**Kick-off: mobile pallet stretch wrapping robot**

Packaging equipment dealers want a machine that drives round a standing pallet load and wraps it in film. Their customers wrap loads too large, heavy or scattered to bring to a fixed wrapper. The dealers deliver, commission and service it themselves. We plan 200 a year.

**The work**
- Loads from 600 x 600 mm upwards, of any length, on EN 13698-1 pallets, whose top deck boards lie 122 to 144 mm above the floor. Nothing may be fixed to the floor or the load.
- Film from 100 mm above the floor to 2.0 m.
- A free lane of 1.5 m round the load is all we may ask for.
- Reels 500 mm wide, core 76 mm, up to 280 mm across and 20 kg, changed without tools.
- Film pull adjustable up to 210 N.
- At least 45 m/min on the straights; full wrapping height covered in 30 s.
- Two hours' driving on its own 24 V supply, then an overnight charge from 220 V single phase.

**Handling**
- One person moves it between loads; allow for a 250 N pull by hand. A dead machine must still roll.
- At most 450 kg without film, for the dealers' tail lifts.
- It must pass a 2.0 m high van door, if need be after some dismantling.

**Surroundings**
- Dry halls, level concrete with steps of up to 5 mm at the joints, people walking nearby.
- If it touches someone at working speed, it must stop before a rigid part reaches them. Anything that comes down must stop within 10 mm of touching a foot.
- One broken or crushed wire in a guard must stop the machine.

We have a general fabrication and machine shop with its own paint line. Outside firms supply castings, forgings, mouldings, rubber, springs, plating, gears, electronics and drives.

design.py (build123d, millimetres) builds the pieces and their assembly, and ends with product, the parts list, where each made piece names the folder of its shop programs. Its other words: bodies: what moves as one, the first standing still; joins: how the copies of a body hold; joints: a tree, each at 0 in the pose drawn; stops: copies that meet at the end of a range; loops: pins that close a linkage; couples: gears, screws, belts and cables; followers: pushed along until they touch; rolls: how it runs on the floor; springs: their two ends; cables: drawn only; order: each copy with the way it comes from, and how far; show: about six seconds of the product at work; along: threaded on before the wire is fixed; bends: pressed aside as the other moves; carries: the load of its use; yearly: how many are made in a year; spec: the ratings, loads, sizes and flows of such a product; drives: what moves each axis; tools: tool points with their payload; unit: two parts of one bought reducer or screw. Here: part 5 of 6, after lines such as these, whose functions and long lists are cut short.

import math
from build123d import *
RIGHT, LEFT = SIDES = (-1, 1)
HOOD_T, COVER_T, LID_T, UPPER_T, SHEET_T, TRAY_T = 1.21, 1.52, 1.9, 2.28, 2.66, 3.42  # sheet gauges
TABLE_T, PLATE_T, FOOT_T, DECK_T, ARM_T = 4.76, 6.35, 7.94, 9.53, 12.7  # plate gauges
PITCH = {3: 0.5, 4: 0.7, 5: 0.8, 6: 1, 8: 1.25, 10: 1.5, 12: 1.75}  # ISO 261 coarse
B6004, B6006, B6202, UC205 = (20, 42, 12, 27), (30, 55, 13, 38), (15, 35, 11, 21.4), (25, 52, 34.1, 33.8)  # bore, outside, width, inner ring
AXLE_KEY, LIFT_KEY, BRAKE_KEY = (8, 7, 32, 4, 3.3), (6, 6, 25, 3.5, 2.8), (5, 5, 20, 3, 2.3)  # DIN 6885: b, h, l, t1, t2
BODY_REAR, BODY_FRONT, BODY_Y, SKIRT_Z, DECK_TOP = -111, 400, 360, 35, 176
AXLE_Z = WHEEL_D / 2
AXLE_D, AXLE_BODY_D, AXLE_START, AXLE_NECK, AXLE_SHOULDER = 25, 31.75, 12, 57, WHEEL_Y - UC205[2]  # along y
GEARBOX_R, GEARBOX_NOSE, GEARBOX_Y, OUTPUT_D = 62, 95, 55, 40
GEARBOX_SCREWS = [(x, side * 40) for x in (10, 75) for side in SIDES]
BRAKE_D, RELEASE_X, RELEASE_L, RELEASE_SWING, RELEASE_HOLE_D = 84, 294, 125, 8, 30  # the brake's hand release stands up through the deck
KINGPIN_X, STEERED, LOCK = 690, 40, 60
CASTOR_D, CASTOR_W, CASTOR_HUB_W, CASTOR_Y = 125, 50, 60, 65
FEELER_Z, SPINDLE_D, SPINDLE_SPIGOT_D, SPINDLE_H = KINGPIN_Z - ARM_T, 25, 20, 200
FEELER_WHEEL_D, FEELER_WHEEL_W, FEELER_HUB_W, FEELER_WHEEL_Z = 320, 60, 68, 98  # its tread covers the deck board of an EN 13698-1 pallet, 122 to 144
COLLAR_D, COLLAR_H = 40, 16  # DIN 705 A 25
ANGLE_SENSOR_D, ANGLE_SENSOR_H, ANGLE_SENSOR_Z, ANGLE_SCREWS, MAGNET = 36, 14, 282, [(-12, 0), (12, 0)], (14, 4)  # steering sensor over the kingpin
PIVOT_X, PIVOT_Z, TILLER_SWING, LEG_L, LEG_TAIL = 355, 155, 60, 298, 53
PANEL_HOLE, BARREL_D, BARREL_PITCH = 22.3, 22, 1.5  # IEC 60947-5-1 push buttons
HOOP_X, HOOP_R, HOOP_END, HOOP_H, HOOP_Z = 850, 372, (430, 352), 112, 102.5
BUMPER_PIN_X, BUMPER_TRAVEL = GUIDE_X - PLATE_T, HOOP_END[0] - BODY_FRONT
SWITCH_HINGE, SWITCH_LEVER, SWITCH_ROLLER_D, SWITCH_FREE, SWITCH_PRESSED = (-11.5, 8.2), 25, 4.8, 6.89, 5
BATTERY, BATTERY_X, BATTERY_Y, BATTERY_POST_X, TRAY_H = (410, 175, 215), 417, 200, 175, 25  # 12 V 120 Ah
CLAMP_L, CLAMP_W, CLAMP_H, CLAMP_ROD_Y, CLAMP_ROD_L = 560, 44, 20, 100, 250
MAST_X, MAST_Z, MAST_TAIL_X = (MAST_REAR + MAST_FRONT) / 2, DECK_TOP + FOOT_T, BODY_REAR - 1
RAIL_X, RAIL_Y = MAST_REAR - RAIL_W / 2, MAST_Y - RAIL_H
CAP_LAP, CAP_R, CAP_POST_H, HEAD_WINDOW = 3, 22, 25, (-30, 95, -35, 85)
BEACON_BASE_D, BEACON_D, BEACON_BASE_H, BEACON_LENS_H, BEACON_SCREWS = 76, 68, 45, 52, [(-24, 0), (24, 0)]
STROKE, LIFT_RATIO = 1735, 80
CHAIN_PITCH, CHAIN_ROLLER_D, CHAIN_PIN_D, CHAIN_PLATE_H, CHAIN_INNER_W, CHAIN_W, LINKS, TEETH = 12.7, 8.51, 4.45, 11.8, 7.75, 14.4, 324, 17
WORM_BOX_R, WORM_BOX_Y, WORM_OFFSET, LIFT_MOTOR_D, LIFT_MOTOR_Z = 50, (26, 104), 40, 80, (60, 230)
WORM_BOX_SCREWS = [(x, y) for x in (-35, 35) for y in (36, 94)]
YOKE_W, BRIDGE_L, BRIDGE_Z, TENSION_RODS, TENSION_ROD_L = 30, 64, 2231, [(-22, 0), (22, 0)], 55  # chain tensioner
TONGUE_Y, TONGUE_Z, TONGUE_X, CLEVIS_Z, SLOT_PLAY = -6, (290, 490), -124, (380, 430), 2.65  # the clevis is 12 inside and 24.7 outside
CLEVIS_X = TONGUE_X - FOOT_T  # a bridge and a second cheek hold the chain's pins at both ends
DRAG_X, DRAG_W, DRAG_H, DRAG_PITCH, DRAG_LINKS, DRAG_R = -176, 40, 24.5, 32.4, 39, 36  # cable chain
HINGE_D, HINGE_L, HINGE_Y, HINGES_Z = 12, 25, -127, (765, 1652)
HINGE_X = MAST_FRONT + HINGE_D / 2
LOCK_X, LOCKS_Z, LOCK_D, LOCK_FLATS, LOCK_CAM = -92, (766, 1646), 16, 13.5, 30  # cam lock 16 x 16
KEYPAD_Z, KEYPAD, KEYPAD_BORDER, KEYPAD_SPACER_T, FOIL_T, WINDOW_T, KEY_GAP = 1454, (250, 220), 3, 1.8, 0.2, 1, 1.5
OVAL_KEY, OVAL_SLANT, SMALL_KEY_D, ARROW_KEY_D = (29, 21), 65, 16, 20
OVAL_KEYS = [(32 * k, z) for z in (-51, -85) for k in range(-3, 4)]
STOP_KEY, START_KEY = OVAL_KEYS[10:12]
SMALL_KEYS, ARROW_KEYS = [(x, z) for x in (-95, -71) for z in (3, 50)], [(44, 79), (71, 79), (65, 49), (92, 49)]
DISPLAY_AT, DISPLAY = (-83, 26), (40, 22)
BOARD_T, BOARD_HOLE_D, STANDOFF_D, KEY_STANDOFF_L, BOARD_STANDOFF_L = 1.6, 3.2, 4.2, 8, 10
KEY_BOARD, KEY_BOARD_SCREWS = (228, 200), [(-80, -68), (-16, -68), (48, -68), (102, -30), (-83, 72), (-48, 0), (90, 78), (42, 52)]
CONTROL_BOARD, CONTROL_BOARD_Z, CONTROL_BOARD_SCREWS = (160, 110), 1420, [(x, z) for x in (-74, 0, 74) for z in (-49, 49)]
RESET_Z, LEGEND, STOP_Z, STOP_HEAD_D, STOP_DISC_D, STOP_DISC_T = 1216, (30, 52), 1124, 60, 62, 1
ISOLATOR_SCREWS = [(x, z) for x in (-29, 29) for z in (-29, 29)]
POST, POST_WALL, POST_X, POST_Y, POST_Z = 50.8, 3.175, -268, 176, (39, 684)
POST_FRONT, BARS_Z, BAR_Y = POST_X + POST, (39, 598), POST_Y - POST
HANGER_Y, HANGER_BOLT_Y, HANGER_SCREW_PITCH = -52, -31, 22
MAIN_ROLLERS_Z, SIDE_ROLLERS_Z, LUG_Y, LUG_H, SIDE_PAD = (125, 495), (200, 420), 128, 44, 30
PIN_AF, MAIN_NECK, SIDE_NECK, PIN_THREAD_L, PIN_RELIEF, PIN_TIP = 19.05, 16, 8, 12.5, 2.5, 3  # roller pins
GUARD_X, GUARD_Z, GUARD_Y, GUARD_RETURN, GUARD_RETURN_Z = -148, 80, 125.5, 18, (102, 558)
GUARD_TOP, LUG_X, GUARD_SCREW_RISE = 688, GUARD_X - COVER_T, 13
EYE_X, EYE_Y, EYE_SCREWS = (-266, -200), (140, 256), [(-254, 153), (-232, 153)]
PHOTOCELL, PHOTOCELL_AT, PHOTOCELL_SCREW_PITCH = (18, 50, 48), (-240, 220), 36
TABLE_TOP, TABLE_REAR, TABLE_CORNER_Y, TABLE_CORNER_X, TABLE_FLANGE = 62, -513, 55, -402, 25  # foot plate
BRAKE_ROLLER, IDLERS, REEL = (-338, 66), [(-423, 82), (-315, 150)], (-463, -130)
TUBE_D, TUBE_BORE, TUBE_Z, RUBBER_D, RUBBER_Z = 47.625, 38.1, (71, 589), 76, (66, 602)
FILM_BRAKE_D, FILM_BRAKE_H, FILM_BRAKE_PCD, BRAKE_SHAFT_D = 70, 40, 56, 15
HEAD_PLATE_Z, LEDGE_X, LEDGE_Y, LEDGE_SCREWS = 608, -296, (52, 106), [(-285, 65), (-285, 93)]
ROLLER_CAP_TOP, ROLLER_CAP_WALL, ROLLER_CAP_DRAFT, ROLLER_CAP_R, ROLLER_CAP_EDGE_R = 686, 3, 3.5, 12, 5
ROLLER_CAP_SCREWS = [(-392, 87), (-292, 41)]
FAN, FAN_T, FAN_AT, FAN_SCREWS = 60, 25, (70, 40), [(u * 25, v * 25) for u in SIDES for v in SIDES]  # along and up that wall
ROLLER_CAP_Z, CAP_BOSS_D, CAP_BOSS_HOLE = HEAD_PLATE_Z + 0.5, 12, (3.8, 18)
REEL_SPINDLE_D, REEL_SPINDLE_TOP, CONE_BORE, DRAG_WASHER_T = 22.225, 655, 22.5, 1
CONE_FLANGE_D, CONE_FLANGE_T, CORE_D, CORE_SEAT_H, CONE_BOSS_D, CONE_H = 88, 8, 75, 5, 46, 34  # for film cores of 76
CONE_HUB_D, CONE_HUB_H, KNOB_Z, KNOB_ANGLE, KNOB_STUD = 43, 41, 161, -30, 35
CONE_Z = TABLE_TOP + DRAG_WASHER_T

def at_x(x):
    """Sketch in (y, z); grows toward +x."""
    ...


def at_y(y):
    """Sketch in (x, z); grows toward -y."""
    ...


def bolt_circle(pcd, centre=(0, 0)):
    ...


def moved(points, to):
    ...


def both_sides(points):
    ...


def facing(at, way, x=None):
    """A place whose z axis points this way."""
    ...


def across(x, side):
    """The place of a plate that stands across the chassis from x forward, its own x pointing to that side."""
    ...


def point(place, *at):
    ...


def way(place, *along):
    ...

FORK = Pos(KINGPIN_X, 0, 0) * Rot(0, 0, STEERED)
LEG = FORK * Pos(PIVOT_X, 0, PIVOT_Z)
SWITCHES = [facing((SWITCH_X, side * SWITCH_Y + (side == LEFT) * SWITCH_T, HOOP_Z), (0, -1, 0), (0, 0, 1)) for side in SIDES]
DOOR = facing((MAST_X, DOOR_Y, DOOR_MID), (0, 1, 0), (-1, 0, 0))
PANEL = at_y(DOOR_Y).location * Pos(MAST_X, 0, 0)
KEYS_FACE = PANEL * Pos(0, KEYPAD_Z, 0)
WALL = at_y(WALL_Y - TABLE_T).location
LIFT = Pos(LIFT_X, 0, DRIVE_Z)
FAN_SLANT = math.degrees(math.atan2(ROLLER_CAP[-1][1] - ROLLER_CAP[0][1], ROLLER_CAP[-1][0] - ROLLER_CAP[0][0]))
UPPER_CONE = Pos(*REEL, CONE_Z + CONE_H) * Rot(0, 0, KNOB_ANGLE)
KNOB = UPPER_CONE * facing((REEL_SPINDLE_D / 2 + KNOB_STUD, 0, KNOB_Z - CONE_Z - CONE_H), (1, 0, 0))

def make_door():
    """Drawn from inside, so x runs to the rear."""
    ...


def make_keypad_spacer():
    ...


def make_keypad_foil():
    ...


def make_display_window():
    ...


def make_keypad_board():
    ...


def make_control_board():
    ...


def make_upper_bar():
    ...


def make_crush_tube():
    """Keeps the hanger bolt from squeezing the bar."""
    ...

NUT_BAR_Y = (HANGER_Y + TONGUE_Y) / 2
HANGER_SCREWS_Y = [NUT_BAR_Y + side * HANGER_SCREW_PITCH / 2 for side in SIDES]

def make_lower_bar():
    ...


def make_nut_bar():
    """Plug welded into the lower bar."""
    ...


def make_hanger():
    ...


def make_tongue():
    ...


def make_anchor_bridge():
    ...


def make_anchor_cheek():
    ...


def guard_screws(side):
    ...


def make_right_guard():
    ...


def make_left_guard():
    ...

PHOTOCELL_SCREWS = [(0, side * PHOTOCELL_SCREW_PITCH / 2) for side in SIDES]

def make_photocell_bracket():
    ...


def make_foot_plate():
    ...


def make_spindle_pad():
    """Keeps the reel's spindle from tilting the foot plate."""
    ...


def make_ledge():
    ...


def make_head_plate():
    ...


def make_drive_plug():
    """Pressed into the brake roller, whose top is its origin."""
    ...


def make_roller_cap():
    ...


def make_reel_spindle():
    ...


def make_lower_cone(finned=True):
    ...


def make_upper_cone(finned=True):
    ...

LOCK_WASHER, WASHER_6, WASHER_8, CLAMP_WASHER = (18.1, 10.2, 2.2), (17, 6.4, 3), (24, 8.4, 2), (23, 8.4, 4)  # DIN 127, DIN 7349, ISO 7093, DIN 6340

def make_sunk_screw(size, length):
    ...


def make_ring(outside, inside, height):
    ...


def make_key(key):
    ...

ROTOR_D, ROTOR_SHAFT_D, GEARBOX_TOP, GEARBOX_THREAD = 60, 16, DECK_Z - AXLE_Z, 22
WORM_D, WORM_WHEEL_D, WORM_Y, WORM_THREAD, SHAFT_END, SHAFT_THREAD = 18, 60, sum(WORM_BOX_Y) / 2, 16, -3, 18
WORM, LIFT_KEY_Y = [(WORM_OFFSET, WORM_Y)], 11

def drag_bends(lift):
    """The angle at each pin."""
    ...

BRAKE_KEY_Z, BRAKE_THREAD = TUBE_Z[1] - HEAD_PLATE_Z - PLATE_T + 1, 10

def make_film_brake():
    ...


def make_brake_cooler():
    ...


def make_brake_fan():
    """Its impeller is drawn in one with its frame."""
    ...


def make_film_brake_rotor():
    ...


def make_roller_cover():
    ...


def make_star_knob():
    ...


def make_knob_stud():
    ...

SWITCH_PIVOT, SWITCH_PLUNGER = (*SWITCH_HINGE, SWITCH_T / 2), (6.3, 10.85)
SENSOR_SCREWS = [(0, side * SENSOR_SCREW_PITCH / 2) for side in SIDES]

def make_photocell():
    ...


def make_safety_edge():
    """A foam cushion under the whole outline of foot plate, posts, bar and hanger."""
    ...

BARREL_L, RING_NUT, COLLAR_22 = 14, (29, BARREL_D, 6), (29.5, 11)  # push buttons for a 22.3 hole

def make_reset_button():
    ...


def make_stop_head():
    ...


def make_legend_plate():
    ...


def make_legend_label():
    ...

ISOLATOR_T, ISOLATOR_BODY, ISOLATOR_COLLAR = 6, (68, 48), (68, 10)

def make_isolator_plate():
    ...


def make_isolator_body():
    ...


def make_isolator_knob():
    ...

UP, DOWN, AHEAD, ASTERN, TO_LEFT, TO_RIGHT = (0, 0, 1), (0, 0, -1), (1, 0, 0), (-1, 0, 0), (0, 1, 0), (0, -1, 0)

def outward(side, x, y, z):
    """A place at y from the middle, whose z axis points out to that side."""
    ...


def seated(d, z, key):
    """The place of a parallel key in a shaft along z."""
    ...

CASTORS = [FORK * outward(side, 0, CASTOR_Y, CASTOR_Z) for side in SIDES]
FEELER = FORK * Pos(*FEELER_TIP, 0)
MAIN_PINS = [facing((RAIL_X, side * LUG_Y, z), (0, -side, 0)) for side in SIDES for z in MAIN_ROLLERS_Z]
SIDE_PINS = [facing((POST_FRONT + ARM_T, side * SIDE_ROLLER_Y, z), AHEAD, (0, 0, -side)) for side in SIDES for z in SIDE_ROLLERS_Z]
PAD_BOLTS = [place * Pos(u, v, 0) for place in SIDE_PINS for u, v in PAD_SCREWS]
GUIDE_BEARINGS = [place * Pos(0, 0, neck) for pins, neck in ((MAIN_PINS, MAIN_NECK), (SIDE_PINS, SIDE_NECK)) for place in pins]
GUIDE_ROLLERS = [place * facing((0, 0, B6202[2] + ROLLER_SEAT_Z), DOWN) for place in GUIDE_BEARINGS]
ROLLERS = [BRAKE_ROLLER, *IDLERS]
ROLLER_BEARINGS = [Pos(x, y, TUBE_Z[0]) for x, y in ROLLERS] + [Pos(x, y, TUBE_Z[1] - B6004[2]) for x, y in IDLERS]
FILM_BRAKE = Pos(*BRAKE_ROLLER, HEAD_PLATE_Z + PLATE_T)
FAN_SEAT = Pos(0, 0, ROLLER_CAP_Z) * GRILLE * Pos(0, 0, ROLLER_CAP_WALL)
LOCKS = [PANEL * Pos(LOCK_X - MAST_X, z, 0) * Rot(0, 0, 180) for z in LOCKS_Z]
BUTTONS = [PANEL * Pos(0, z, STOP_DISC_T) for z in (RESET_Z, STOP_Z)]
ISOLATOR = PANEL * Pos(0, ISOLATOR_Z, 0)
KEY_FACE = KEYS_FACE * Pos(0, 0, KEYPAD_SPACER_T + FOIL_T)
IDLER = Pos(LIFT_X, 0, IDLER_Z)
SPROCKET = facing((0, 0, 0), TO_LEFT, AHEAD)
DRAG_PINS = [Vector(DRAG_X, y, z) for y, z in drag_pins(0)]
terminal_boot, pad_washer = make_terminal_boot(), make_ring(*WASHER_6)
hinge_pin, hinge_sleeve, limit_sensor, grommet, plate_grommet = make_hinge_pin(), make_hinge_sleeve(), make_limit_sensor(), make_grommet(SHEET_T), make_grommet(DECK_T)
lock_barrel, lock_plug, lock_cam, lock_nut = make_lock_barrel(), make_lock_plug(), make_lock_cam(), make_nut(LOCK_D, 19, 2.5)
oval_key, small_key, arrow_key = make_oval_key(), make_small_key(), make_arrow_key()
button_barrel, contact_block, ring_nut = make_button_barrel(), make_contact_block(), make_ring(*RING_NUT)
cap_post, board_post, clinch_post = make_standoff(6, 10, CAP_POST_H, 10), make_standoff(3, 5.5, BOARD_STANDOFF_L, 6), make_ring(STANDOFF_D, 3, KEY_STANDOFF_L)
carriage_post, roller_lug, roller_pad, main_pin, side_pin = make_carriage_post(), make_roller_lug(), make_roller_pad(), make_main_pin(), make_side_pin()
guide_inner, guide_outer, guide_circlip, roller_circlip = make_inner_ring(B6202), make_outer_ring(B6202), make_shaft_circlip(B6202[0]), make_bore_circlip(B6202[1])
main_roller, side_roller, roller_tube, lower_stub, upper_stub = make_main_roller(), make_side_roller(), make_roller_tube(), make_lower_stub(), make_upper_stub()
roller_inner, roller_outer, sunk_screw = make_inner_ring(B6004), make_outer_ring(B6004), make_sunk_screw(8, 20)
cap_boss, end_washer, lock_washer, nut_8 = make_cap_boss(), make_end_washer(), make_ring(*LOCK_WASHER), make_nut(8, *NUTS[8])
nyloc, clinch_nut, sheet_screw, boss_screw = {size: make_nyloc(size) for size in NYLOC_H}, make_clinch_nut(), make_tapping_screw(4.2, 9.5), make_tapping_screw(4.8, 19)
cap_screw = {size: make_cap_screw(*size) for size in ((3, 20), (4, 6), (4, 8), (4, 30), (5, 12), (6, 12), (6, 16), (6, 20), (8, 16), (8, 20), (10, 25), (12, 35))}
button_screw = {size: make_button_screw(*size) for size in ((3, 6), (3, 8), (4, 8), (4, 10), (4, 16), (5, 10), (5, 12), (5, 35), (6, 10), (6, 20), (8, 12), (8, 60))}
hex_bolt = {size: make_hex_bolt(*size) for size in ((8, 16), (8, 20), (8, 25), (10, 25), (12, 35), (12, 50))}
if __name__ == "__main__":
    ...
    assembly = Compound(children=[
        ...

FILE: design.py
        *[WALL * Pos(x, z, 0) * board_post for x, z in moved(CONTROL_BOARD_SCREWS, (MAST_X, CONTROL_BOARD_Z))],  # Board post
        WALL * Pos(MAST_X, CONTROL_BOARD_Z, BOARD_STANDOFF_L) * make_control_board(),  # Control board-1
        *[WALL * Pos(x, z, BOARD_STANDOFF_L + BOARD_T) * button_screw[3, 6] for x, z in moved(CONTROL_BOARD_SCREWS, (MAST_X, CONTROL_BOARD_Z))],  # Board screw

        DOOR * make_door(),  # Door-1
        *[Pos(HINGE_X, HINGE_Y, z) * hinge_pin for z in HINGES_Z],  # Hinge pin
        *[Pos(HINGE_X, HINGE_Y, z) * hinge_sleeve for z in HINGES_Z],  # Hinge sleeve
        *[place * lock_barrel for place in LOCKS],  # Lock barrel
        *[place * lock_plug for place in LOCKS],  # Lock plug
        *[place * lock_cam for place in LOCKS],  # Lock cam

        *[place * Pos(0, 0, -COVER_T - 2.5) * lock_nut for place in LOCKS],  # Lock nut
        *[KEYS_FACE * facing((u, v, 0), DOWN) * clinch_post for u, v in KEY_BOARD_SCREWS],  # Keypad post
        KEYS_FACE * Pos(0, 0, -KEY_STANDOFF_L - BOARD_T) * make_keypad_board(),  # Keypad board-1
        *[KEYS_FACE * facing((u, v, -KEY_STANDOFF_L - BOARD_T), DOWN) * button_screw[3, 6] for u, v in KEY_BOARD_SCREWS],  # Keypad screw
        KEYS_FACE * make_keypad_spacer(),  # Keypad spacer-1
        KEYS_FACE * Pos(0, 0, KEYPAD_SPACER_T) * make_keypad_foil(),  # Keypad foil-1
        KEYS_FACE * Pos(*DISPLAY_AT, KEYPAD_SPACER_T) * make_display_window(),  # Display window-1
        *[KEY_FACE * Pos(*at, 0) * Rot(0, 0, OVAL_SLANT) * oval_key for at in OVAL_KEYS if at not in (STOP_KEY, START_KEY)],  # Oval key
        KEY_FACE * Pos(*STOP_KEY, 0) * Rot(0, 0, OVAL_SLANT) * oval_key,  # Stop key-1
        KEY_FACE * Pos(*START_KEY, 0) * Rot(0, 0, OVAL_SLANT) * oval_key,  # Start key-1
        *[KEY_FACE * Pos(*at, 0) * small_key for at in SMALL_KEYS],  # Small key
        *[KEY_FACE * Pos(*at, 0) * arrow_key for at in ARROW_KEYS],  # Arrow key
        PANEL * Pos(0, RESET_Z, 0) * make_legend_plate(),  # Legend holder-1
        PANEL * Pos(0, RESET_Z, 0) * make_legend_label(),  # Legend insert-1
        BUTTONS[0] * button_barrel,  # Reset barrel-1
        BUTTONS[0] * make_reset_button(),  # Reset button-1
        BUTTONS[0] * contact_block,  # Reset contacts-1
        BUTTONS[0] * Pos(0, 0, -STOP_DISC_T - COVER_T - RING_NUT[2]) * ring_nut,  # Reset nut-1
        PANEL * Pos(0, STOP_Z, 0) * make_ring(STOP_DISC_D, PANEL_HOLE, STOP_DISC_T),  # Stop disc-1
        BUTTONS[1] * button_barrel,  # Stop barrel-1
        BUTTONS[1] * make_stop_head(),  # Stop button-1
        BUTTONS[1] * contact_block,  # Stop contacts-1
        BUTTONS[1] * Pos(0, 0, -STOP_DISC_T - COVER_T - RING_NUT[2]) * ring_nut,  # Stop nut-1
        ISOLATOR * make_isolator_plate(),  # Isolator plate-1
        ISOLATOR * make_isolator_body(),  # Isolator body-1
        ISOLATOR * make_isolator_knob(),  # Isolator knob-1
        *[ISOLATOR * Pos(u, v, ISOLATOR_T) * button_screw[4, 16] for u, v in ISOLATOR_SCREWS],  # Isolator screw

        *[Pos(POST_X + POST / 2, side * (POST_Y - POST / 2), POST_Z[0]) * carriage_post for side in SIDES],  # Carriage post
        outward(LEFT, POST_X + POST / 2, 0, BARS_Z[0] + POST / 2) * make_lower_bar(),  # Lower bar-1
        outward(LEFT, POST_X + POST / 2, 0, BARS_Z[1] + POST / 2) * make_upper_bar(),  # Upper bar-1
        facing((POST_X + POST_WALL, HANGER_BOLT_Y, BARS_Z[1] + POST / 2), AHEAD) * make_crush_tube(),  # Crush tube-1
        facing((POST_FRONT - POST_WALL, NUT_BAR_Y, BARS_Z[0] + POST / 2), ASTERN, TO_LEFT) * make_nut_bar(),  # Nut bar-1
        Pos(0, 0, TABLE_TOP) * make_foot_plate(),  # Foot plate-1
        Pos(*REEL, TABLE_TOP - TABLE_T - ARM_T) * make_spindle_pad(),  # Spindle pad-1
        Pos(0, 0, HEAD_PLATE_Z - DECK_T) * make_ledge(),  # Ledge-1
        *[facing((RAIL_X, side * LUG_Y + (side == LEFT) * ARM_T, z), TO_RIGHT, AHEAD) * roller_lug for side in SIDES for z in MAIN_ROLLERS_Z],  # Roller lug
        *[place * Pos(0, 0, -ARM_T) * roller_pad for place in SIDE_PINS],  # Roller pad
        *[place * pad_washer for place in PAD_BOLTS],  # Pad washer
        *[place * Pos(0, 0, WASHER_6[2]) * cap_screw[6, 20] for place in PAD_BOLTS],  # Pad screw
        *[place * main_pin for place in MAIN_PINS],  # Main pin
        *[place * side_pin for place in SIDE_PINS],  # Side pin
        *[place * guide_inner for place in GUIDE_BEARINGS],  # Guide bearing inner ring
        *[place * guide_outer for place in GUIDE_BEARINGS],  # Guide bearing outer ring
        *[place * Pos(0, 0, B6202[2]) * guide_circlip for place in GUIDE_BEARINGS],  # Guide circlip
        *[place * Pos(0, 0, B6202[2]) * roller_circlip for place in GUIDE_BEARINGS],  # Roller circlip
        *[place * main_roller for place in GUIDE_ROLLERS[:4]],  # Main roller
        *[place * side_roller for place in GUIDE_ROLLERS[4:]],  # Side roller
        across(POST_FRONT, LEFT) * make_hanger(),  # Hanger-1
        at_y(TONGUE_Y).location * make_tongue(),  # Tongue-1
        at_x(CLEVIS_X).location * make_anchor_bridge(),  # Anchor bridge-1
        at_y(PLATE_T - TONGUE_Y).location * make_anchor_cheek(),  # Anchor cheek-1
        facing((POST_X, HANGER_BOLT_Y, BARS_Z[1] + POST / 2), ASTERN) * button_screw[8, 60],  # Hanger bolt-1
        *[facing((POST_FRONT + DECK_T, y, BARS_Z[0] + POST / 2), AHEAD) * button_screw[6, 20] for y in HANGER_SCREWS_Y],  # Hanger screw
        Location() * make_right_guard(),  # Right guard-1
        Location() * make_left_guard(),  # Left guard-1
        *[facing((GUARD_X, y, z), AHEAD) * button_screw[5, 10] for side in SIDES for y, z in guard_screws(side)],  # Guard screw
        Pos(0, 0, GUARD_TOP) * make_photocell_bracket(),  # Photocell bracket-1
        *[Pos(x, y, GUARD_TOP + SHEET_T) * button_screw[5, 12] for x, y in EYE_SCREWS],  # Bracket screw
        *[facing((x, y, GUARD_TOP - COVER_T), DOWN) * nyloc[5] for x, y in EYE_SCREWS],  # Bracket nut
        Pos(*PHOTOCELL_AT, GUARD_TOP) * make_photocell(),  # Photocell-1
        *[Pos(x, y, GUARD_TOP + SHEET_T) * button_screw[4, 10] for x, y in moved(PHOTOCELL_SCREWS, PHOTOCELL_AT)],  # Photocell screw
        Location() * make_safety_edge(),  # Safety edge-1

        *[Pos(x, y, TABLE_TOP) * lower_stub for x, y in ROLLERS],  # Lower stub
        *[facing((x, y, HEAD_PLATE_Z), DOWN) * upper_stub for x, y in IDLERS],  # Upper stub
        *[facing((x, y, TABLE_TOP - TABLE_T), DOWN) * hex_bolt[8, 20] for x, y in ROLLERS],  # Lower stub bolt
        *[Pos(x, y, HEAD_PLATE_Z + PLATE_T) * hex_bolt[8, 20] for x, y in IDLERS],  # Upper stub bolt
        *[Pos(x, y, TUBE_Z[0]) * roller_tube for x, y in ROLLERS],  # Roller tube
        *[place * roller_inner for place in ROLLER_BEARINGS],  # Roller bearing inner ring
        *[place * roller_outer for place in ROLLER_BEARINGS],  # Roller bearing outer ring
        Pos(*BRAKE_ROLLER, RUBBER_Z[0]) * make_roller_cover(),  # Roller cover-1
        Pos(*BRAKE_ROLLER, TUBE_Z[1]) * make_drive_plug(),  # Drive plug-1
        Pos(0, 0, HEAD_PLATE_Z) * make_head_plate(),  # Head plate-1
        *[Pos(x, y, HEAD_PLATE_Z + PLATE_T) * cap_screw[8, 16] for x, y in LEDGE_SCREWS],  # Head plate screw
        FILM_BRAKE * make_film_brake(),  # Film brake-1
        FILM_BRAKE * make_film_brake_rotor(),  # Film brake rotor-1
        FILM_BRAKE * Pos(0, 0, FILM_BRAKE_H) * Rot(0, 0, FAN_SLANT) * make_brake_cooler(),  # Brake cooler-1
        FILM_BRAKE * seated(BRAKE_SHAFT_D, BRAKE_KEY_Z, BRAKE_KEY) * make_key(BRAKE_KEY),  # Brake key-1
        *[facing((x, y, HEAD_PLATE_Z), DOWN) * button_screw[5, 12] for x, y in bolt_circle(FILM_BRAKE_PCD, BRAKE_ROLLER)],  # Film brake screw
        Pos(0, 0, ROLLER_CAP_Z) * make_roller_cap(),  # Roller cap-1
        FAN_SEAT * make_brake_fan(),  # Brake fan-1
        *[FAN_SEAT * facing((u, v, -ROLLER_CAP_WALL), DOWN) * make_sunk_screw(4, 35) for u, v in FAN_SCREWS],  # Fan screw
        *[FAN_SEAT * Pos(u, v, FAN_T) * nyloc[4] for u, v in FAN_SCREWS],  # Fan nut
        *[Pos(x, y, HEAD_PLATE_Z + PLATE_T) * cap_boss for x, y in ROLLER_CAP_SCREWS],  # Cap boss
        *[facing((x, y, HEAD_PLATE_Z), DOWN) * boss_screw for x, y in ROLLER_CAP_SCREWS],  # Roller cap screw
        Pos(*REEL, TABLE_TOP) * make_reel_spindle(),  # Reel spindle-1
        facing((*REEL, TABLE_TOP - TABLE_T - ARM_T), DOWN) * hex_bolt[12, 35],  # Spindle bolt-1
        Pos(*REEL, TABLE_TOP) * make_ring(2 * CONE_BORE, CONE_BORE, DRAG_WASHER_T),  # Drag washer-1
        Pos(*REEL, CONE_Z) * make_lower_cone(),  # Lower cone-1
        UPPER_CONE * make_upper_cone(),  # Upper cone-1
        KNOB * make_star_knob(),  # Star knob-1
        KNOB * make_knob_stud(),  # Knob stud-1
    ])


# ---- The product
S235, S355, DC01, C45, FREE_CUTTING = "mild steel S235", "structural steel S355", "steel DC01", "steel C45", "free-cutting steel 11SMnPb30"
RED, GREY, ZINC, BLACK = "#e0242c paint", "#b4b8ba paint", "zinc steel", "black plastic"
MADE = [
    (S235, RED, "Deck, Beam, Rear plate, Front plate, Guide plate, Battery tray, Spring anchor, Stop post, Buffer lug, Fork cheek, Fork tie, Slotted tie, Feeler strut, "
                "Cross pin, Tiller leg, Tiller stem, Pivot tube, Tiller lug, Lug pin, Tiller head, Grip tube, Feeler arm, Feeler spindle, Photocell bracket"),
    (S355, RED, "Kingpin"),
    (DC01, RED, "Right wheel cover, Left wheel cover, Skirt, Head lid, Head floor, Mast cap, Door, Right guard, Left guard"),
    (DC01, GREY, "Hood top, Right hood side, Left hood side, Service cover"),
    (S235, GREY, "Mast foot, Right lower mast, Left lower mast, Right lower rail, Left lower rail, Mounting wall, Tie plate, Buffer plate, Splice plate, "
                 "Right upper mast, Left upper mast, Upper rail, Mast head, Carriage post, Lower bar, Upper bar, Foot plate, Ledge, Roller lug, "
                 "Crush tube, Nut bar, Spindle pad, Hanger, Tongue, Anchor bridge, Anchor cheek, Head plate, Yoke cheek, Yoke bridge"),
    (S235, ZINC, "Steering lever, Bumper bracket, Trip bar, Switch spacer, Battery clamp, Steering housing, Bearing spacer, End washer, Roller pad, Sensor stand"),
    (C45, ZINC, "Half shaft, Front axle, Pivot pin, Bumper pin, Main pin, Side pin, Reel spindle"),
    (FREE_CUTTING, ZINC, "Lower stub, Upper stub, Drive plug"),
    ("spring steel", ZINC, "Steering spring, Tiller spring, Bumper spring"),
    ("spring steel", "black paint", "Bumper hoop"),
    ("aluminium 6061-T6", "polished aluminium", "Roller tube"),
    ("PA6", "#e8e4dc plastic", "Main roller, Side roller, Lower cone, Upper cone"),
    ("ABS", "#1c2022 plastic", "Roller cap, Cap boss"),
    ("ABS", "#3a2f2a plastic", "Tiller pad"),
    ("ABS", BLACK, "Keypad spacer"),
    ("PET", "#8c9396 plastic", "Keypad foil"),
    ("acrylic", "#8e1c2c plastic", "Display window"),
    ("PET", "white plastic", "Oval key, Small key"),
    ("PET", "#e8784c plastic", "Arrow key"),
    ("FR4", "green plastic", "Control board, Keypad board"),
]
STANDARD = {
    "ISO4762 M3x20": "Switch screw", "ISO4762 M4x6": "Earth screw", "ISO4762 M4x8": "Wall screw", "ISO4762 M4x30": "Plug screw", "ISO4762 M5x12": "Deck screw, Stand screw",
    "ISO4762 M6x12": "Bumper screw", "ISO4762 M6x16": "Trip bar screw", "ISO4762 M6x20": "Pad screw", "ISO4762 M8x16": "Head plate screw", "ISO4762 M8x20": "Steering housing screw",
    "ISO4762 M10x25": "Gearbox screw, Axle housing screw", "ISO4762 M12x35": "Mast bolt",
    "ISO7380 M3x6": "Board screw, Keypad screw", "ISO7380 M3x8": "Sensor screw", "ISO7380 M4x8": "Service screw", "ISO7380 M4x10": "Beacon screw, Photocell screw, Steering sensor screw",
    "ISO7380 M4x16": "Isolator screw", "ISO7380 M5x10": "Guard screw", "ISO7380 M5x12": "Band screw, Bracket screw, Film brake screw", "ISO7380 M5x35": "Moving end screw",
    "ISO7380 M6x10": "Cover screw, Cap screw", "ISO7380 M6x20": "Hanger screw", "ISO7380 M8x12": "Splice screw", "ISO7380 M8x60": "Hanger bolt",
    "ISO4017 M8x16": "Sprocket bolt", "ISO4017 M8x20": "Lower stub bolt, Upper stub bolt", "ISO4017 M8x25": "Feeler bolt, Strut bolt", "ISO4017 M10x25": "End bolt",
    "ISO4017 M12x35": "Spindle bolt", "ISO4017 M12x50": "Idler bolt", "ISO10642 M3x8": "Inlet screw", "ISO10642 M4x35": "Fixed end screw, Fan screw", "ISO10642 M8x20": "Worm gearbox screw",
    "ISO4026 M6x16": "Setting screw", "ISO4026 M8x8": "Collar screw", "ISO4026 M8x20": "Axle set screw",
    "TAPPING 4.2x9.5": "Head screw", "TAPPING 4.8x19": "Roller cap screw", f"ROD M8x{CLAMP_ROD_L}": "Clamp rod", f"ROD M8x{TENSION_ROD_L}": "Tension rod",
    "ISO4035 M6": "Setting nut", "ISO4032 M8": "Counter nut", "ISO10511 M4": "Fixed end nut, Fan nut", "ISO7040 M5": "Band nut, Bracket nut", "ISO7040 M8": "Clamp nut, Tension nut",
    "ISO7040 M12": "Mast nut, Idler nut",
    "DIN6799 8": "Pivot clip", "STANDOFF M3x8": "Keypad post", "CLINCH M4": "Service nut",
    "BEARING 6202": "Guide bearing inner ring, Guide bearing outer ring",
    "BEARING 6004": "Roller bearing inner ring, Roller bearing outer ring",
}


def thread(male, d, start, end, pitch=None):
    return {"male": male, "d": d, "pitch": pitch or PITCH[d], "from": list(start), "to": list(end)}


def threads(d, points, z0, z1):
    return [thread(False, d, (u, v, z0), (u, v, z1)) for u, v in points]


def stud(d, z0, z1, pitch=None):
    return [thread(True, d, (0, 0, z0), (0, 0, z1), pitch)]


def nut_thread(d, height, pitch):
    return [thread(False, d, (0, 0, 0), (0, 0, height), pitch)]


STEEL, ALUMINIUM, RUBBER, NYLON = "steel", "aluminium", "rubber", "PA6"
BRIGHT, DARK, CAST, TREAD = "bright steel", "blackened steel", "#9aa0a4 paint", "black rubber"
BUTTON_THREAD, BUTTON_NUT = stud(BARREL_D, -1, -BARREL_L, BARREL_PITCH), nut_thread(BARREL_D, RING_NUT[2], BARREL_PITCH)
UNITS = {  # what is sold as a unit: its parts, each with material, finish, grams and threads
    "differential gearbox 36:1 with 24 V 500 W 3000 rpm motor and 4 N m 20 W spring brake, whose latching hand release opens a microswitch": [
        ("Traction gearbox", ALUMINIUM, CAST, 5200, threads(10, GEARBOX_SCREWS, GEARBOX_TOP, GEARBOX_TOP - GEARBOX_THREAD)), ("Traction motor", STEEL, "black paint", 5000),
        ("Traction rotor", STEEL, BRIGHT, 2600), ("Parking brake", STEEL, DARK, 1300), ("Release lever", STEEL, ZINC, 110), ("Release switch", "PBT", BLACK, 7),
        ("Traction output", STEEL, BRIGHT, 450)],
    "self-aligning flange bearing UCF205, bore 25, four holes 12 at 70 x 70": [
        ("Axle housing", "cast iron", CAST, 600), ("Axle bearing inner ring", STEEL, BRIGHT, 95), ("Axle bearing outer ring", STEEL, BRIGHT, 105)],
    "worm gearbox 80:1, self-locking, with 24 V 200 W 1800 rpm motor, 2 N m 12 W spring brake and pulse sensor": [
        ("Worm gearbox", ALUMINIUM, CAST, 1700, threads(8, WORM_BOX_SCREWS, -WORM_BOX_R, WORM_THREAD - WORM_BOX_R)),
        ("Worm wheel", STEEL, BRIGHT, 850, [thread(False, 8, (0, SHAFT_END, 0), (0, SHAFT_END + SHAFT_THREAD, 0))]),
        ("Lift motor", STEEL, "black paint", 2600), ("Lift rotor", STEEL, BRIGHT, 1670), ("Lift brake", STEEL, DARK, 900), ("Pulse sensor", NYLON, BLACK, 80)],
    "drive wheel 200 x 50, rubber on cast iron, bore 25 with keyway": [("Drive wheel", "cast iron", CAST, 2600), ("Drive tyre", RUBBER, "#4a4038 rubber", 650)],
    "polyurethane wheel 125 x 50, ball bearings, bore 20": [("Front wheel", ALUMINIUM, CAST, 750), ("Front tyre", "polyurethane", TREAD, 260)],
    "rubber wheel 320 x 60, ball bearings, bore 25": [("Feeler wheel", "PP", BLACK, 850), ("Feeler tyre", RUBBER, TREAD, 1550)],
    "ball bearing 6006-2RS, 30 x 55 x 13": [("Kingpin bearing inner ring", STEEL, BRIGHT, 40), ("Kingpin bearing outer ring", STEEL, BRIGHT, 76)],
    "thrust ball bearing 51106, 30 x 47 x 11": [
        ("Thrust bearing race", STEEL, BRIGHT, 26), ("Thrust bearing balls", STEEL, BRIGHT, 17), ("Thrust bearing washer", STEEL, BRIGHT, 26)],
    "bore circlip DIN 472 55 x 2, groove 58 x 2.15": [("Kingpin circlip", "spring steel", DARK, 10)],
    "bore circlip DIN 472 35 x 1.5, groove 37 x 1.6": [("Roller circlip", "spring steel", DARK, 3.5)],
    "shaft circlip DIN 471 20 x 1.2, groove 19 x 1.3": [("Wheel circlip", "spring steel", DARK, 1.3)],
    "shaft circlip DIN 471 15 x 1, groove 14.3 x 1.1": [("Guide circlip", "spring steel", DARK, 0.7)],
    "parallel key DIN6885 A 8 x 7 x 32, steel C45": [("Axle key", C45, BRIGHT, 13)],
    "parallel key DIN6885 A 6 x 6 x 25, steel C45": [("Sprocket key", C45, BRIGHT, 7)],
    "parallel key DIN6885 A 5 x 5 x 20, steel C45": [("Brake key", C45, BRIGHT, 4)],
    "spring lock washer DIN 127 B10, drawn flat": [("Lock washer", "spring steel", ZINC, 2.5)],
    "heavy washer DIN 7349 M6, 17 x 3, zinc steel": [("Pad washer", STEEL, ZINC, 4.6)],
    "large or penny washer ISO7093 M8, 24 x 2, zinc steel": [("Sprocket washer", STEEL, ZINC, 6)],
    "heavy washer DIN 6340 M8, 23 x 4, hardened steel": [("Strut washer", C45, DARK, 11)],
    "friction washer 22.5 x 45 x 1, phenolic": [("Drag washer", "phenolic", "#6a4a2a plastic", 2)],
    "shoulder screw 12 x 30, M10, ISO 7379, 12.9": [("Spring pin", STEEL, DARK, 52, stud(10, 0, -16))],
    "flanged plain bush 10 x 12 x 10, flange 18, plastic": [("Pivot bush", "acetal (POM)", "grey plastic", 1)],
    "plastic guide bush with flange, inch size 1/2 x 5/8 x 5/16": [("Guide bush", "acetal (POM)", "grey plastic", 1)],
    "rubber tube 32 x 25, NBR, cut to length": [("Stop sleeve", RUBBER, TREAD, 7)],
    "set collar DIN 705 A 25": [("Set collar", STEEL, ZINC, 90, [thread(False, 8, (SPINDLE_D / 2, 0, COLLAR_H / 2), (COLLAR_D / 2, 0, COLLAR_H / 2))])],
    "rubber buffer 30 x 40, one stud M8": [("Lift buffer", RUBBER, TREAD, 50, stud(8, 0, -9))],
    "buffer of cellular polyurethane 60 x 60, one stud M10, 90 J at half its length": [("Steering buffer", "foam rubber", "#d8c48c rubber", 105, stud(10, 0, -ARM_T))],
    "rubber locating cone 25, stud M6": [("Hood pad", RUBBER, TREAD, 12, stud(6, 0, -9))],
    "push-in grommet with tapered nose, hole 20, bore 15, panel 3": [("Grommet", RUBBER, TREAD, 2), ("Entry grommet", RUBBER, TREAD, 2)],
    "push-in grommet with tapered nose, hole 20, bore 15, panel 5": [("Wall grommet", RUBBER, TREAD, 2)],
    "push-in grommet with tapered nose, hole 20, bore 15, panel 6.5": [("Front grommet", RUBBER, TREAD, 2)],
    "push-in grommet with tapered nose, hole 20, bore 15, panel 9.5": [("Plate grommet", RUBBER, TREAD, 3), ("Deck grommet", RUBBER, TREAD, 3)],
    "push-in grommet with tapered nose, hole 16, bore 12, panel 2": [("Stem grommet", RUBBER, TREAD, 1)],
    "push-in grommet with tapered nose, hole 20, bore 15, panel 1.5": [("Cap grommet", RUBBER, TREAD, 1)],
    "male-female hexagon standoff M6 x 25 + 10, 10 across flats, brass": [("Cap post", "brass", "brass", 18, stud(6, -1.5, -10) + threads(6, [(0, 0)], CAP_POST_H, CAP_POST_H - 12))],
    "male-female hexagon standoff M3 x 10 + 6, 5.5 across flats, brass": [("Board post", "brass", "brass", 2, stud(3, -0.75, -6) + threads(3, [(0, 0)], BOARD_STANDOFF_L, BOARD_STANDOFF_L - 6))],
    "sprocket 08B-1, 17 teeth, bore 20, keyway 6": [("Drive sprocket", C45, DARK, 460)],
    "idler sprocket 08B-1, 17 teeth, with ball bearing, bore 12": [("Idler sprocket", C45, DARK, 200), ("Idler ring", STEEL, BRIGHT, 60)],
    f"roller chain 08B-1, simplex, {LINKS} pitches": [("Lift chain", STEEL, DARK, 2850)],
    "connecting link 08B-2 to ISO 606, with slip plate and spring clip, without its middle plates": [
        ("Anchor link", STEEL, DARK, 10), ("Slip plate", STEEL, DARK, 2.7), ("Anchor clip", "spring steel", DARK, 0.8)],
    f"cable chain 40 x 25, R36, {DRAG_LINKS} links, with end brackets": [
        ("Cable chain link", NYLON, BLACK, 11), ("Fixed chain end", NYLON, BLACK, 22), ("Moving chain end", NYLON, BLACK, 16)],
    "electromagnetic brake 24 V 12 W, 8 N m, finned, 100 W in an air stream, with shaft 15 on ball bearings and 80 C thermal switch": [
        ("Film brake", STEEL, ZINC, 900, threads(5, bolt_circle(FILM_BRAKE_PCD), 0, BRAKE_THREAD)), ("Film brake rotor", STEEL, BRIGHT, 230),
        ("Brake cooler", ALUMINIUM, "aluminium", 120)],
    "axial fan 24 V 2 W, 60 x 60 x 25, 42 m3/h": [("Brake fan", "PBT", BLACK, 55)],
    "rubber roller sleeve 76 x 47.6, NBR, cut to length": [("Roller cover", RUBBER, "#66787a rubber", 1750)],
    "star knob 25, M5x35 stud, DIN 6336": [("Star knob", NYLON, BLACK, 5), ("Knob stud", STEEL, ZINC, 7, stud(5, 0, -KNOB_STUD))],
    "rubber grip 22 x 115": [("Grip", RUBBER, TREAD, 35)],
    "bumper profile 124 x 14, foamed EPDM, cut to length": [("Bumper sleeve", "foam rubber", "#30363c rubber", 1200)],
    "self-adhesive contact strip 50 x 5 for bumpers, 2 NC, 24 V, 2.2 kOhm at the far end of each chain, opens at 15 N, made to length": [("Contact strip", RUBBER, TREAD, 520)],
    "self-adhesive rubbing strip 35 x 2, EPDM, cut to length": [("Rubbing strip", RUBBER, TREAD, 260)],
    "recessed handle 175 x 75, snap-in": [("Hood handle", "ABS", "#b4b8ba plastic", 55)],
    "weld-on lift-off hinge 12 x 50": [("Hinge pin", S235, "black paint", 45), ("Hinge sleeve", S235, "black paint", 20)],
    "cam lock 16 x 16, cam 30": [
        ("Lock barrel", "zinc", "chrome", 14, stud(LOCK_D, 0, -LOCK_D, 1)), ("Lock plug", "zinc", "chrome", 9), ("Lock cam", STEEL, ZINC, 8),
        ("Lock nut", STEEL, ZINC, 2, nut_thread(LOCK_D, 2.5, 1))],
    "gel battery 12 V 120 Ah, 410 x 175 x 230": [("Battery", "ABS", "#50555a plastic", 38000)],
    "insulating boot for a battery post": [("Terminal boot", RUBBER, TREAD, 11)],
    "battery charger 220 V to 24 V 20 A, with drive interlock": [("Charger", ALUMINIUM, "aluminium", 2200)],
    "IEC appliance inlet C14, 10 A, with fuse, screwed, 6.3 mm tabs": [("Mains inlet", NYLON, BLACK, 18)],
    "insulating boot for a C14 inlet": [("Inlet boot", RUBBER, TREAD, 10)],
    "bare ring terminal 2.5 mm2, M4": [("Earth terminal", "copper, tinned", "tin", 1.2)],
    "two-way fuse holder with 60 A and 25 A 32 V fuses": [("Main fuse", NYLON, BLACK, 90)],
    "battery connector 2-pole 120 A, plug and socket": [("Battery plug", "PC", "red plastic", 140)],
    "contactor 24 V 80 A with mirror contact": [("Contactor", NYLON, "grey plastic", 430)],
    "safety controller 24 V 3 W, category 3, 10 inputs with two test pulses, 6 of them watching loop resistance, 6 outputs 2 A": [("Safety controller", NYLON, "yellow plastic", 240)],
    "DC motor driver 24 V 60 A peak, four-quadrant, with an enable input for ahead": [("Traction driver", ALUMINIUM, "aluminium", 600)],
    "DC motor driver 24 V 20 A peak, reversing, with an enable input for down": [("Lift driver", ALUMINIUM, "aluminium", 320)],
    "terminal block 80 A with fuses 40 A, 15 A and 5 A": [("Fused terminals", NYLON, "grey plastic", 350)],
    "lever microswitch V3, roller lever 25 mm, 10 A 250 V": [("Bumper switch", "PBT", BLACK, 6), ("Bumper switch lever", "stainless steel 304", "stainless steel", 1)],
    "inductive limit switch 24 V, 40 x 26 x 12, NC, range 4 mm": [
        ("Limit sensor", "PBT", "yellow plastic", 30, [thread(False, 3, (0, y, z), (8, y, z)) for y, z in SENSOR_SCREWS])],
    "diffuse photocell 24 V, range 2 m": [("Photocell", "ABS", "grey plastic", 60, threads(4, PHOTOCELL_SCREWS, 0, -10))],
    "Hall angle sensor 5 V, 120 degrees, touchless, 36 x 14": [("Steering sensor", "PBT", BLACK, 30, threads(4, ANGLE_SCREWS, ANGLE_SENSOR_H, ANGLE_SENSOR_H - 8))],
    "position magnet 14 x 4, magnetised across": [("Steering magnet", "neodymium", "nickel", 4.6)],
    "safety cushion of foam with two contact chains, 2 NC, 24 V, 2.2 kOhm at the far end of each chain, opens at 50 N after 2 mm, made to size 305 x 352": [("Safety edge", "foam rubber", "#b4b8ba rubber", 680)],
    "flashing beacon with sounder 24 V 5 W, red": [("Beacon base", "PC", BLACK, 130, threads(4, BEACON_SCREWS, 0, 12)), ("Beacon lens", "PC", "#d8202a plastic", 60)],
    "twin push button 22 mm, momentary, 2 NO": [
        ("Twin button", NYLON, BLACK, 40, stud(BARREL_D, -1, -2 * BARREL_L, BARREL_PITCH)), ("Twin button nut", NYLON, "grey plastic", 3, BUTTON_NUT)],
    "industrial push button 22 mm, momentary, raised, 1 NO, lit 24 V": [
        ("Reset barrel", NYLON, "chrome", 12, BUTTON_THREAD), ("Reset button", "PC", "white plastic", 3), ("Reset nut", NYLON, "grey plastic", 3, BUTTON_NUT),
        ("Reset contacts", NYLON, "grey plastic", 30)],
    "emergency stop button 22 mm, 60 mm head, twist release, 2 NC": [
        ("Stop barrel", NYLON, "chrome", 14, BUTTON_THREAD), ("Stop button", NYLON, "#c8282c plastic", 26), ("Stop nut", NYLON, "grey plastic", 3, BUTTON_NUT),
        ("Stop contacts", NYLON, "grey plastic", 28)],
    "yellow disc 62 for a 22 mm emergency stop": [("Stop disc", "PVC", "#f0b830 plastic", 4)],
    "legend holder 30 x 52 with insert": [("Legend holder", NYLON, BLACK, 2), ("Legend insert", "PVC", "#e8d070 plastic", 1)],
    "rotary isolator 63 A, 2-pole, plate 72 x 72": [
        ("Isolator plate", "ABS", "#d8d8d8 plastic", 25), ("Isolator knob", NYLON, BLACK, 35),
        ("Isolator body", NYLON, BLACK, 210, threads(4, ISOLATOR_SCREWS, -COVER_T, -COVER_T - 12))],
}
pieces = {name: {"folder": name.lower().replace(" ", "_"), "material": material, "finish": finish} for material, finish, names in MADE for name in names.split(", ")}
pieces["Stop key"] = {**pieces["Oval key"], "finish": "#e04038 plastic"}
pieces["Start key"] = {**pieces["Oval key"], "finish": "#30a058 plastic"}
pieces["Deck"]["threads"] = threads(8, both_sides([(BATTERY_X, CLAMP_ROD_Y)]), 0, DECK_T)
pieces["Yoke bridge"]["threads"] = threads(8, TENSION_RODS, 0, ARM_T)
for pin, seat in (("Main pin", "Roller lug"), ("Side pin", "Roller pad")):
    pieces[pin]["threads"], pieces[seat]["threads"] = stud(10, -PIN_RELIEF, -PIN_THREAD_L), threads(10, [(0, 0)], 0, ARM_T)
pieces.update({name: {"bought": size, "finish": BRIGHT if "BEARING" in size else ZINC} for size, names in STANDARD.items() for name in names.split(", ")})
pieces.update({name: {"bought": sold_as, **dict(zip(("material", "finish", "grams", "threads"), data))} for sold_as, parts in UNITS.items() for name, *data in parts})
for circlip in ("Kingpin circlip", "Roller circlip", "Wheel circlip", "Guide circlip", "Anchor clip"):
    pieces[circlip]["flexible"] = True


def copies(text):
    """'Deck, Beam 1-2, Skirt 2' names Deck-1, Beam-1, Beam-2 and Skirt-2."""
    names = []
    for item in text.split(", "):
        name, _, numbers = item.rpartition(" ")
        if not numbers[0].isdigit():
            name, numbers = item, "1"
        first, _, last = numbers.partition("-")
        names += [item] if item[0] == "@" else [f"{name}-{k}" for k in range(int(first), int(last or first) + 1)]
    return names


def joined(how, first, others):
    return [[*copies(first), other, how] for other in copies(others)]


def paired(how, firsts, seconds):
    return [[a, b, how] for a, b in zip(copies(firsts), copies(seconds))]

def put(text, source=None, travel=0):
    return {"put": copies(text), **({"from": list(source), "travel": travel} if source else {})}


def led(text, *moves):
    return {"put": copies(text), "path": [list(move) for move in moves]}


def group(name, *steps):
    return {"group": name, "steps": list(steps)}


def joint(name, kind, on, at, axis, limits=None, **more):
    return {"name": name, "type": kind, "on": on, "moves": name, "at": list(at), "axis": list(axis), **({"range": list(limits)} if limits else {}), **more}


def hinge(name, on, place, limits=None, **more):
    return joint(name, "hinge", on, place.position, way(place, *UP), limits, **more)


def stop(name, at, between):
    return {"joint": name, "at": at, "between": copies(between)}


HANDS = [(1, RIGHT, "right"), (2, LEFT, "left")]
FORK_AHEAD, FORK_LEFT = way(FORK, *AHEAD), way(FORK, *TO_LEFT)
KNOB_LOOSE, KNOB_OUT, CONE_SLIDE = 360, 12 * 360, REEL_SPINDLE_TOP - CONE_Z - CONE_H
STEERING_RANGE = (-LOCK - STEERED, LOCK - STEERED)
DRAG_BENT, DRAG_MOST = drag_bends(0), math.ceil(2 * math.degrees(math.asin(DRAG_PITCH / 2 / DRAG_R)))

bodies = {
    "frame": "Deck",
    **{f"{hand} wheel": f"Half shaft {k}, Traction output {k}, Axle key {k}, Axle key {k + 2}, Axle bearing inner ring {k}, Drive wheel {k}, "
                        f"Drive tyre {k}, End washer {k}, Lock washer {k}, End bolt {k}" for k, _, hand in HANDS},
    "traction rotor": "Traction rotor",
    "brake release": "Release lever",
    "steering": "Kingpin, Fork cheek 1-2, Fork tie, Slotted tie, Feeler strut, Cross pin 1, Front axle, Axle set screw, Wheel circlip 1-2, Thrust bearing race, Thrust bearing balls, "
                "Kingpin bearing inner ring 1-2, Steering lever, End washer 3, Lock washer 3, End bolt 3, Steering magnet, Spring pin, Feeler arm, Feeler bolt 1-4, Strut washer, Strut bolt, "
                "Feeler spindle, Set collar 1-2, Collar screw 1-2, Pivot pin, Pivot clip",
    **{f"{hand} front wheel": f"Front wheel {k}, Front tyre {k}" for k, _, hand in HANDS},
    "feeler wheel": "Feeler wheel, Feeler tyre",
    "tiller": "Tiller leg, Tiller stem, Cross pin 2, Stem grommet, Pivot tube, Pivot bush 1-2, Tiller lug 1-2, Lug pin, Tiller head, Head lid, Head floor, Head screw 1-4, "
              "Grip tube 1-2, Grip 1-2, Twin button, Twin button nut",
    "bumper": "Bumper hoop, Contact strip, Bumper sleeve, Bumper bracket 1-2, Band screw 1-4, Band nut 1-4, Bumper pin 1-4, Trip bar 1-2, Bumper screw 1-4, Trip bar screw 1-4, "
              "Setting screw 1-2, Setting nut 1-2",
    **{f"{hand} switch": f"Bumper switch lever {k}" for k, _, hand in HANDS},
    "drive sprocket": "Worm wheel, Sprocket key, Drive sprocket, Sprocket washer, Sprocket bolt",
    "lift rotor": "Lift rotor",
    "idler sprocket": "Idler sprocket",
    "lift": "Carriage post 1-2, Lower bar, Upper bar, Crush tube, Nut bar, Foot plate, Spindle pad, Ledge, Roller lug 1-4, Roller pad 1-4, Main pin 1-4, Side pin 1-4, "
            "Pad washer 1-8, Pad screw 1-8, Guide bearing inner ring 1-8, Guide circlip 1-8, Anchor bridge, Anchor cheek, "
            "Hanger, Tongue, Hanger bolt, Hanger screw 1-2, Anchor link, Slip plate, Anchor clip, Moving chain end, Moving end screw, Right guard, Left guard, Guard screw 1-4, "
            "Photocell bracket, Bracket screw 1-2, Bracket nut 1-2, Photocell, Photocell screw 1-2, Safety edge, Lower stub 1-3, Upper stub 1-2, Lower stub bolt 1-3, "
            "Upper stub bolt 1-2, Roller bearing inner ring 1-5, Head plate, Head plate screw 1-2, Film brake, Film brake screw 1-4, Roller cap, Cap boss 1-2, Roller cap screw 1-2, "
            "Brake cooler, Brake fan, Fan screw 1-4, Fan nut 1-4, Reel spindle, Spindle bolt, Drag washer",
    **{f"main roller {k}": f"Main roller {k}, Guide bearing outer ring {k}, Roller circlip {k}" for k in range(1, 5)},
    **{f"side roller {k}": f"Side roller {k}, Guide bearing outer ring {k + 4}, Roller circlip {k + 4}" for k in range(1, 5)},
    **{f"link {k}": f"Cable chain link {k}" for k in range(1, DRAG_LINKS + 1)},
    "brake roller": "Roller tube, Roller cover, Drive plug, Roller bearing outer ring, Film brake rotor, Brake key",
    **{f"idler {k}": f"Roller tube {k + 1}, Roller bearing outer ring {k + 1}, Roller bearing outer ring {k + 3}" for k in (1, 2)},
    "reel": "Lower cone",
    "upper cone": "Upper cone",
    "cone knob": "Star knob, Knob stud",
    "door": "Door, Hinge sleeve 1-2, Lock barrel 1-2, Lock nut 1-2, Keypad post 1-8, Keypad board, Keypad screw 1-8, Keypad spacer, Keypad foil, Display window, "
            "Oval key 1-12, Stop key, Start key, Small key 1-4, Arrow key 1-4, Legend holder, Legend insert, Reset barrel, Reset contacts, Reset nut, Stop disc, "
            "Stop barrel, Stop contacts, Stop nut, Isolator plate, Isolator body, Isolator screw 1-4",
    "lower lock": "Lock plug 1, Lock cam 1",
    "upper lock": "Lock plug 2, Lock cam 2",
    "reset button": "Reset button",
    "stop button": "Stop button",
    "isolator": "Isolator knob",
}

joins = [  # welds are MIG fillets; those of the hood are TIG seams, ground flush. Screws and rods in tapped steel take thread locker
    *joined("weld", "Deck", "Beam 1-2, Rear plate, Front plate, Guide plate 1-2, Battery tray 1-2, Spring anchor, Stop post 1-2, Buffer lug"),
    *joined("weld", "Rear plate", "Beam 1-2"), *joined("weld", "Front plate", "Beam 1-2"), *paired("weld", "Beam 1-2", "Guide plate 1-2"),
    *joined("weld", "Kingpin", "Fork cheek 1-2"), *[pair for k in (1, 2) for pair in joined("weld", f"Fork cheek {k}", "Fork tie, Slotted tie, Cross pin 1")],
    *joined("weld", "Feeler strut", "Fork tie, Slotted tie"), *joined("weld", "Feeler arm", "Feeler spindle"),
    *joined("weld", "Tiller leg", "Tiller stem, Pivot tube, Cross pin 2, Tiller lug 1-2"), *joined("weld", "Lug pin", "Tiller lug 1-2"),
    *joined("weld", "Tiller head", "Tiller stem, Head lid, Grip tube 1-2"),
    *joined("weld", "Yoke bridge", "Yoke cheek 1-2"),
    *joined("weld", "Hood top", "Right hood side, Left hood side"),
    *joined("weld", "Right lower mast", "Mast foot, Left lower mast, Mounting wall, Tie plate, Splice plate 1, Right lower rail, Hinge pin 1-2"),
    *joined("weld", "Left lower mast", "Mast foot, Splice plate 2, Left lower rail"),
    *joined("weld", "Buffer plate", "Right lower rail, Left lower rail"),
    *joined("weld", "Right upper mast", "Left upper mast, Upper rail 1, Mast head"), *joined("weld", "Left upper mast", "Upper rail 2, Mast head"),
    *joined("weld", "Door", "Hinge sleeve 1-2"),
    *joined("weld", "Carriage post 1", "Lower bar, Upper bar, Foot plate, Roller lug 1-2"),
    *joined("weld", "Carriage post 2", "Lower bar, Upper bar, Foot plate, Roller lug 3-4"), *joined("weld", "Anchor bridge", "Tongue, Anchor cheek"),
    *paired("weld", "Lower bar, Lower bar, Foot plate, Upper bar, Upper bar, Hanger", "Foot plate, Nut bar, Spindle pad, Ledge, Crush tube, Tongue"),
    *paired("press", "Axle housing 1-2", "Axle bearing outer ring 1-2"), *joined("press", "Battery 1", "Terminal boot 1-2"), *joined("press", "Battery 2", "Terminal boot 3-4"),
    *joined("press", "Kingpin", "Kingpin bearing inner ring 1-2, Thrust bearing race"), *joined("press", "Steering housing", "Kingpin bearing outer ring 1-2"),
    *joined("press", "Pivot tube", "Pivot bush 1-2"), *paired("press", "Grip tube 1-2, Stop post 1-2, Mains inlet", "Grip 1-2, Stop sleeve 1-2, Inlet boot"),
    *joined("press", "Guide plate 1", "Guide bush 1-2"), *joined("press", "Guide plate 2", "Guide bush 3-4"), *joined("press", "Front plate", "Guide bush 5-8"),
    *paired("press", "Main roller 1-4, Side roller 1-4", "Guide bearing outer ring 1-8"),
    *paired("press", "Roller tube 1-3, Roller tube 2-3", "Roller bearing outer ring 1-5"), *joined("press", "Roller tube", "Drive plug"),
    # Self-clinching posts and nuts are drawn without their clinch
    *joined("press", "Door", "Keypad post 1-8"), *joined("press", "Right lower mast", "Service nut 1-2"), *joined("press", "Left lower mast", "Service nut 3-4"),
    *paired("press", "Half shaft 1-2", "Traction output 1-2"),  # a keyed push fit, which the axle bearing holds in
    *paired("press", "Lower stub 1-3, Upper stub 1-2", "Roller bearing inner ring 1-5"),
    *paired("snap", "Steering housing, Main pin 1-4, Side pin 1-4", "Kingpin circlip, Guide circlip 1-8"),
    *paired("snap", "Main roller 1-4, Side roller 1-4", "Roller circlip 1-8"), *joined("snap", "Front axle", "Wheel circlip 1-2"), *joined("snap", "Anchor link", "Anchor clip"),
    *paired("glue", "Roller tube, Door, Hood top, Hood top", "Roller cover, Keypad spacer, Tiller pad, Rubbing strip"), *joined("glue", "Safety edge", "Foot plate, Lower bar"),
    *paired("glue", "Bumper hoop, End bolt 3", "Contact strip, Steering magnet"), *joined("snap", "Front plate", "Front grommet"),
    *joined("glue", "Keypad spacer", "Keypad foil, Display window"), *joined("glue", "Roller cap", "Cap boss 1-2"),
    *joined("glue", "Keypad foil", "Oval key 1-12, Stop key, Start key, Small key 1-4, Arrow key 1-4"),
    *paired("snap", "Right hood side, Left hood side", "Hood handle 1-2"), *joined("snap", "Deck", "Deck grommet 1-5"), *joined("snap", "Right lower mast", "Entry grommet 1-5"),
    *paired("snap", "Tie plate, Left lower mast, Mounting wall, Beam 1-2, Mast head, Mast cap, Tiller leg", "Grommet 1-2, Wall grommet, Plate grommet 1-3, Cap grommet, Stem grommet"),
    *joined("rests", "Right hood side", "Hood pad 1-2"), *joined("rests", "Left hood side", "Hood pad 3-4"), *paired("rests", "Battery 1-2", "Battery tray 1-2"),
]

joints = [
    *[joint(f"{hand} wheel", "hinge", "frame", (0, side * AXLE_SHOULDER, AXLE_Z), TO_LEFT) for _, side, hand in HANDS],
    joint("traction rotor", "hinge", "frame", (GEARBOX_NOSE, 0, AXLE_Z), AHEAD),
    joint("brake release", "hinge", "frame", (RELEASE_X, 0, AXLE_Z), TO_LEFT, (0, RELEASE_SWING), holds_by=copies("Release lever, Parking brake")),
    # Wrapping takes up to 43 degrees, and beyond 48 the cycle stops. The parked tiller clears the hood's pad up to 51, where the buffer catches the fork;
    # nearer the locks it is pulled forward, or the pad lifts it
    joint("steering", "hinge", "frame", (KINGPIN_X, 0, DECK_TOP), UP, STEERING_RANGE, after={"tiller": TILLER_SWING / 2}, holds_by="load"),
    *[joint(f"{hand} front wheel", "hinge", "steering", point(CASTORS[k - 1], 0, 0, CASTOR_HUB_W / 2), FORK_LEFT) for k, _, hand in HANDS],
    hinge("feeler wheel", "steering", FEELER * Pos(0, 0, FEELER_WHEEL_Z + FEELER_HUB_W / 2)),
    joint("tiller", "hinge", "steering", LEG.position, FORK_LEFT, (0, TILLER_SWING)),
    joint("bumper", "slide", "frame", (BODY_FRONT, 0, HOOP_Z), ASTERN, (0, BUMPER_TRAVEL)),
    *[hinge(f"{hand} switch", "frame", SWITCHES[k - 1] * Pos(SWITCH_PIVOT), (0, SWITCH_PRESSED)) for k, _, hand in HANDS],
    joint("lift", "slide", "frame", (RAIL_X, 0, sum(MAIN_ROLLERS_Z) / 2), UP, (0, STROKE)),
    hinge("drive sprocket", "frame", LIFT * SPROCKET),
    hinge("idler sprocket", "frame", IDLER * SPROCKET),
    hinge("lift rotor", "frame", LIFT * Pos(*WORM[0], LIFT_MOTOR_Z[0])),
    *[hinge(f"{kind} roller {k}", "lift", place * Pos(0, 0, B6202[2] / 2))
      for kind, places in (("main", GUIDE_BEARINGS[:4]), ("side", GUIDE_BEARINGS[4:])) for k, place in enumerate(places, 1)],
    *[hinge(name, "lift", Pos(x, y, sum(TUBE_Z) / 2)) for name, (x, y) in zip(("brake roller", "idler 1", "idler 2"), ROLLERS)],
    *[joint(f"link {k + 1}", "hinge", f"link {k}" if k else "frame", DRAG_PINS[k], ASTERN, (round(-bent - 0.1, 2), round(DRAG_MOST - bent, 2)), limp=True)
      for k, bent in enumerate(DRAG_BENT)],
    hinge("reel", "lift", Pos(*REEL, CONE_Z + CONE_H / 2)),
    joint("upper cone", "slide", "lift", UPPER_CONE.position, UP, (0, CONE_SLIDE), comes_out=True, after={"cone knob": KNOB_LOOSE}, holds_by=copies("Knob stud, Reel spindle")),
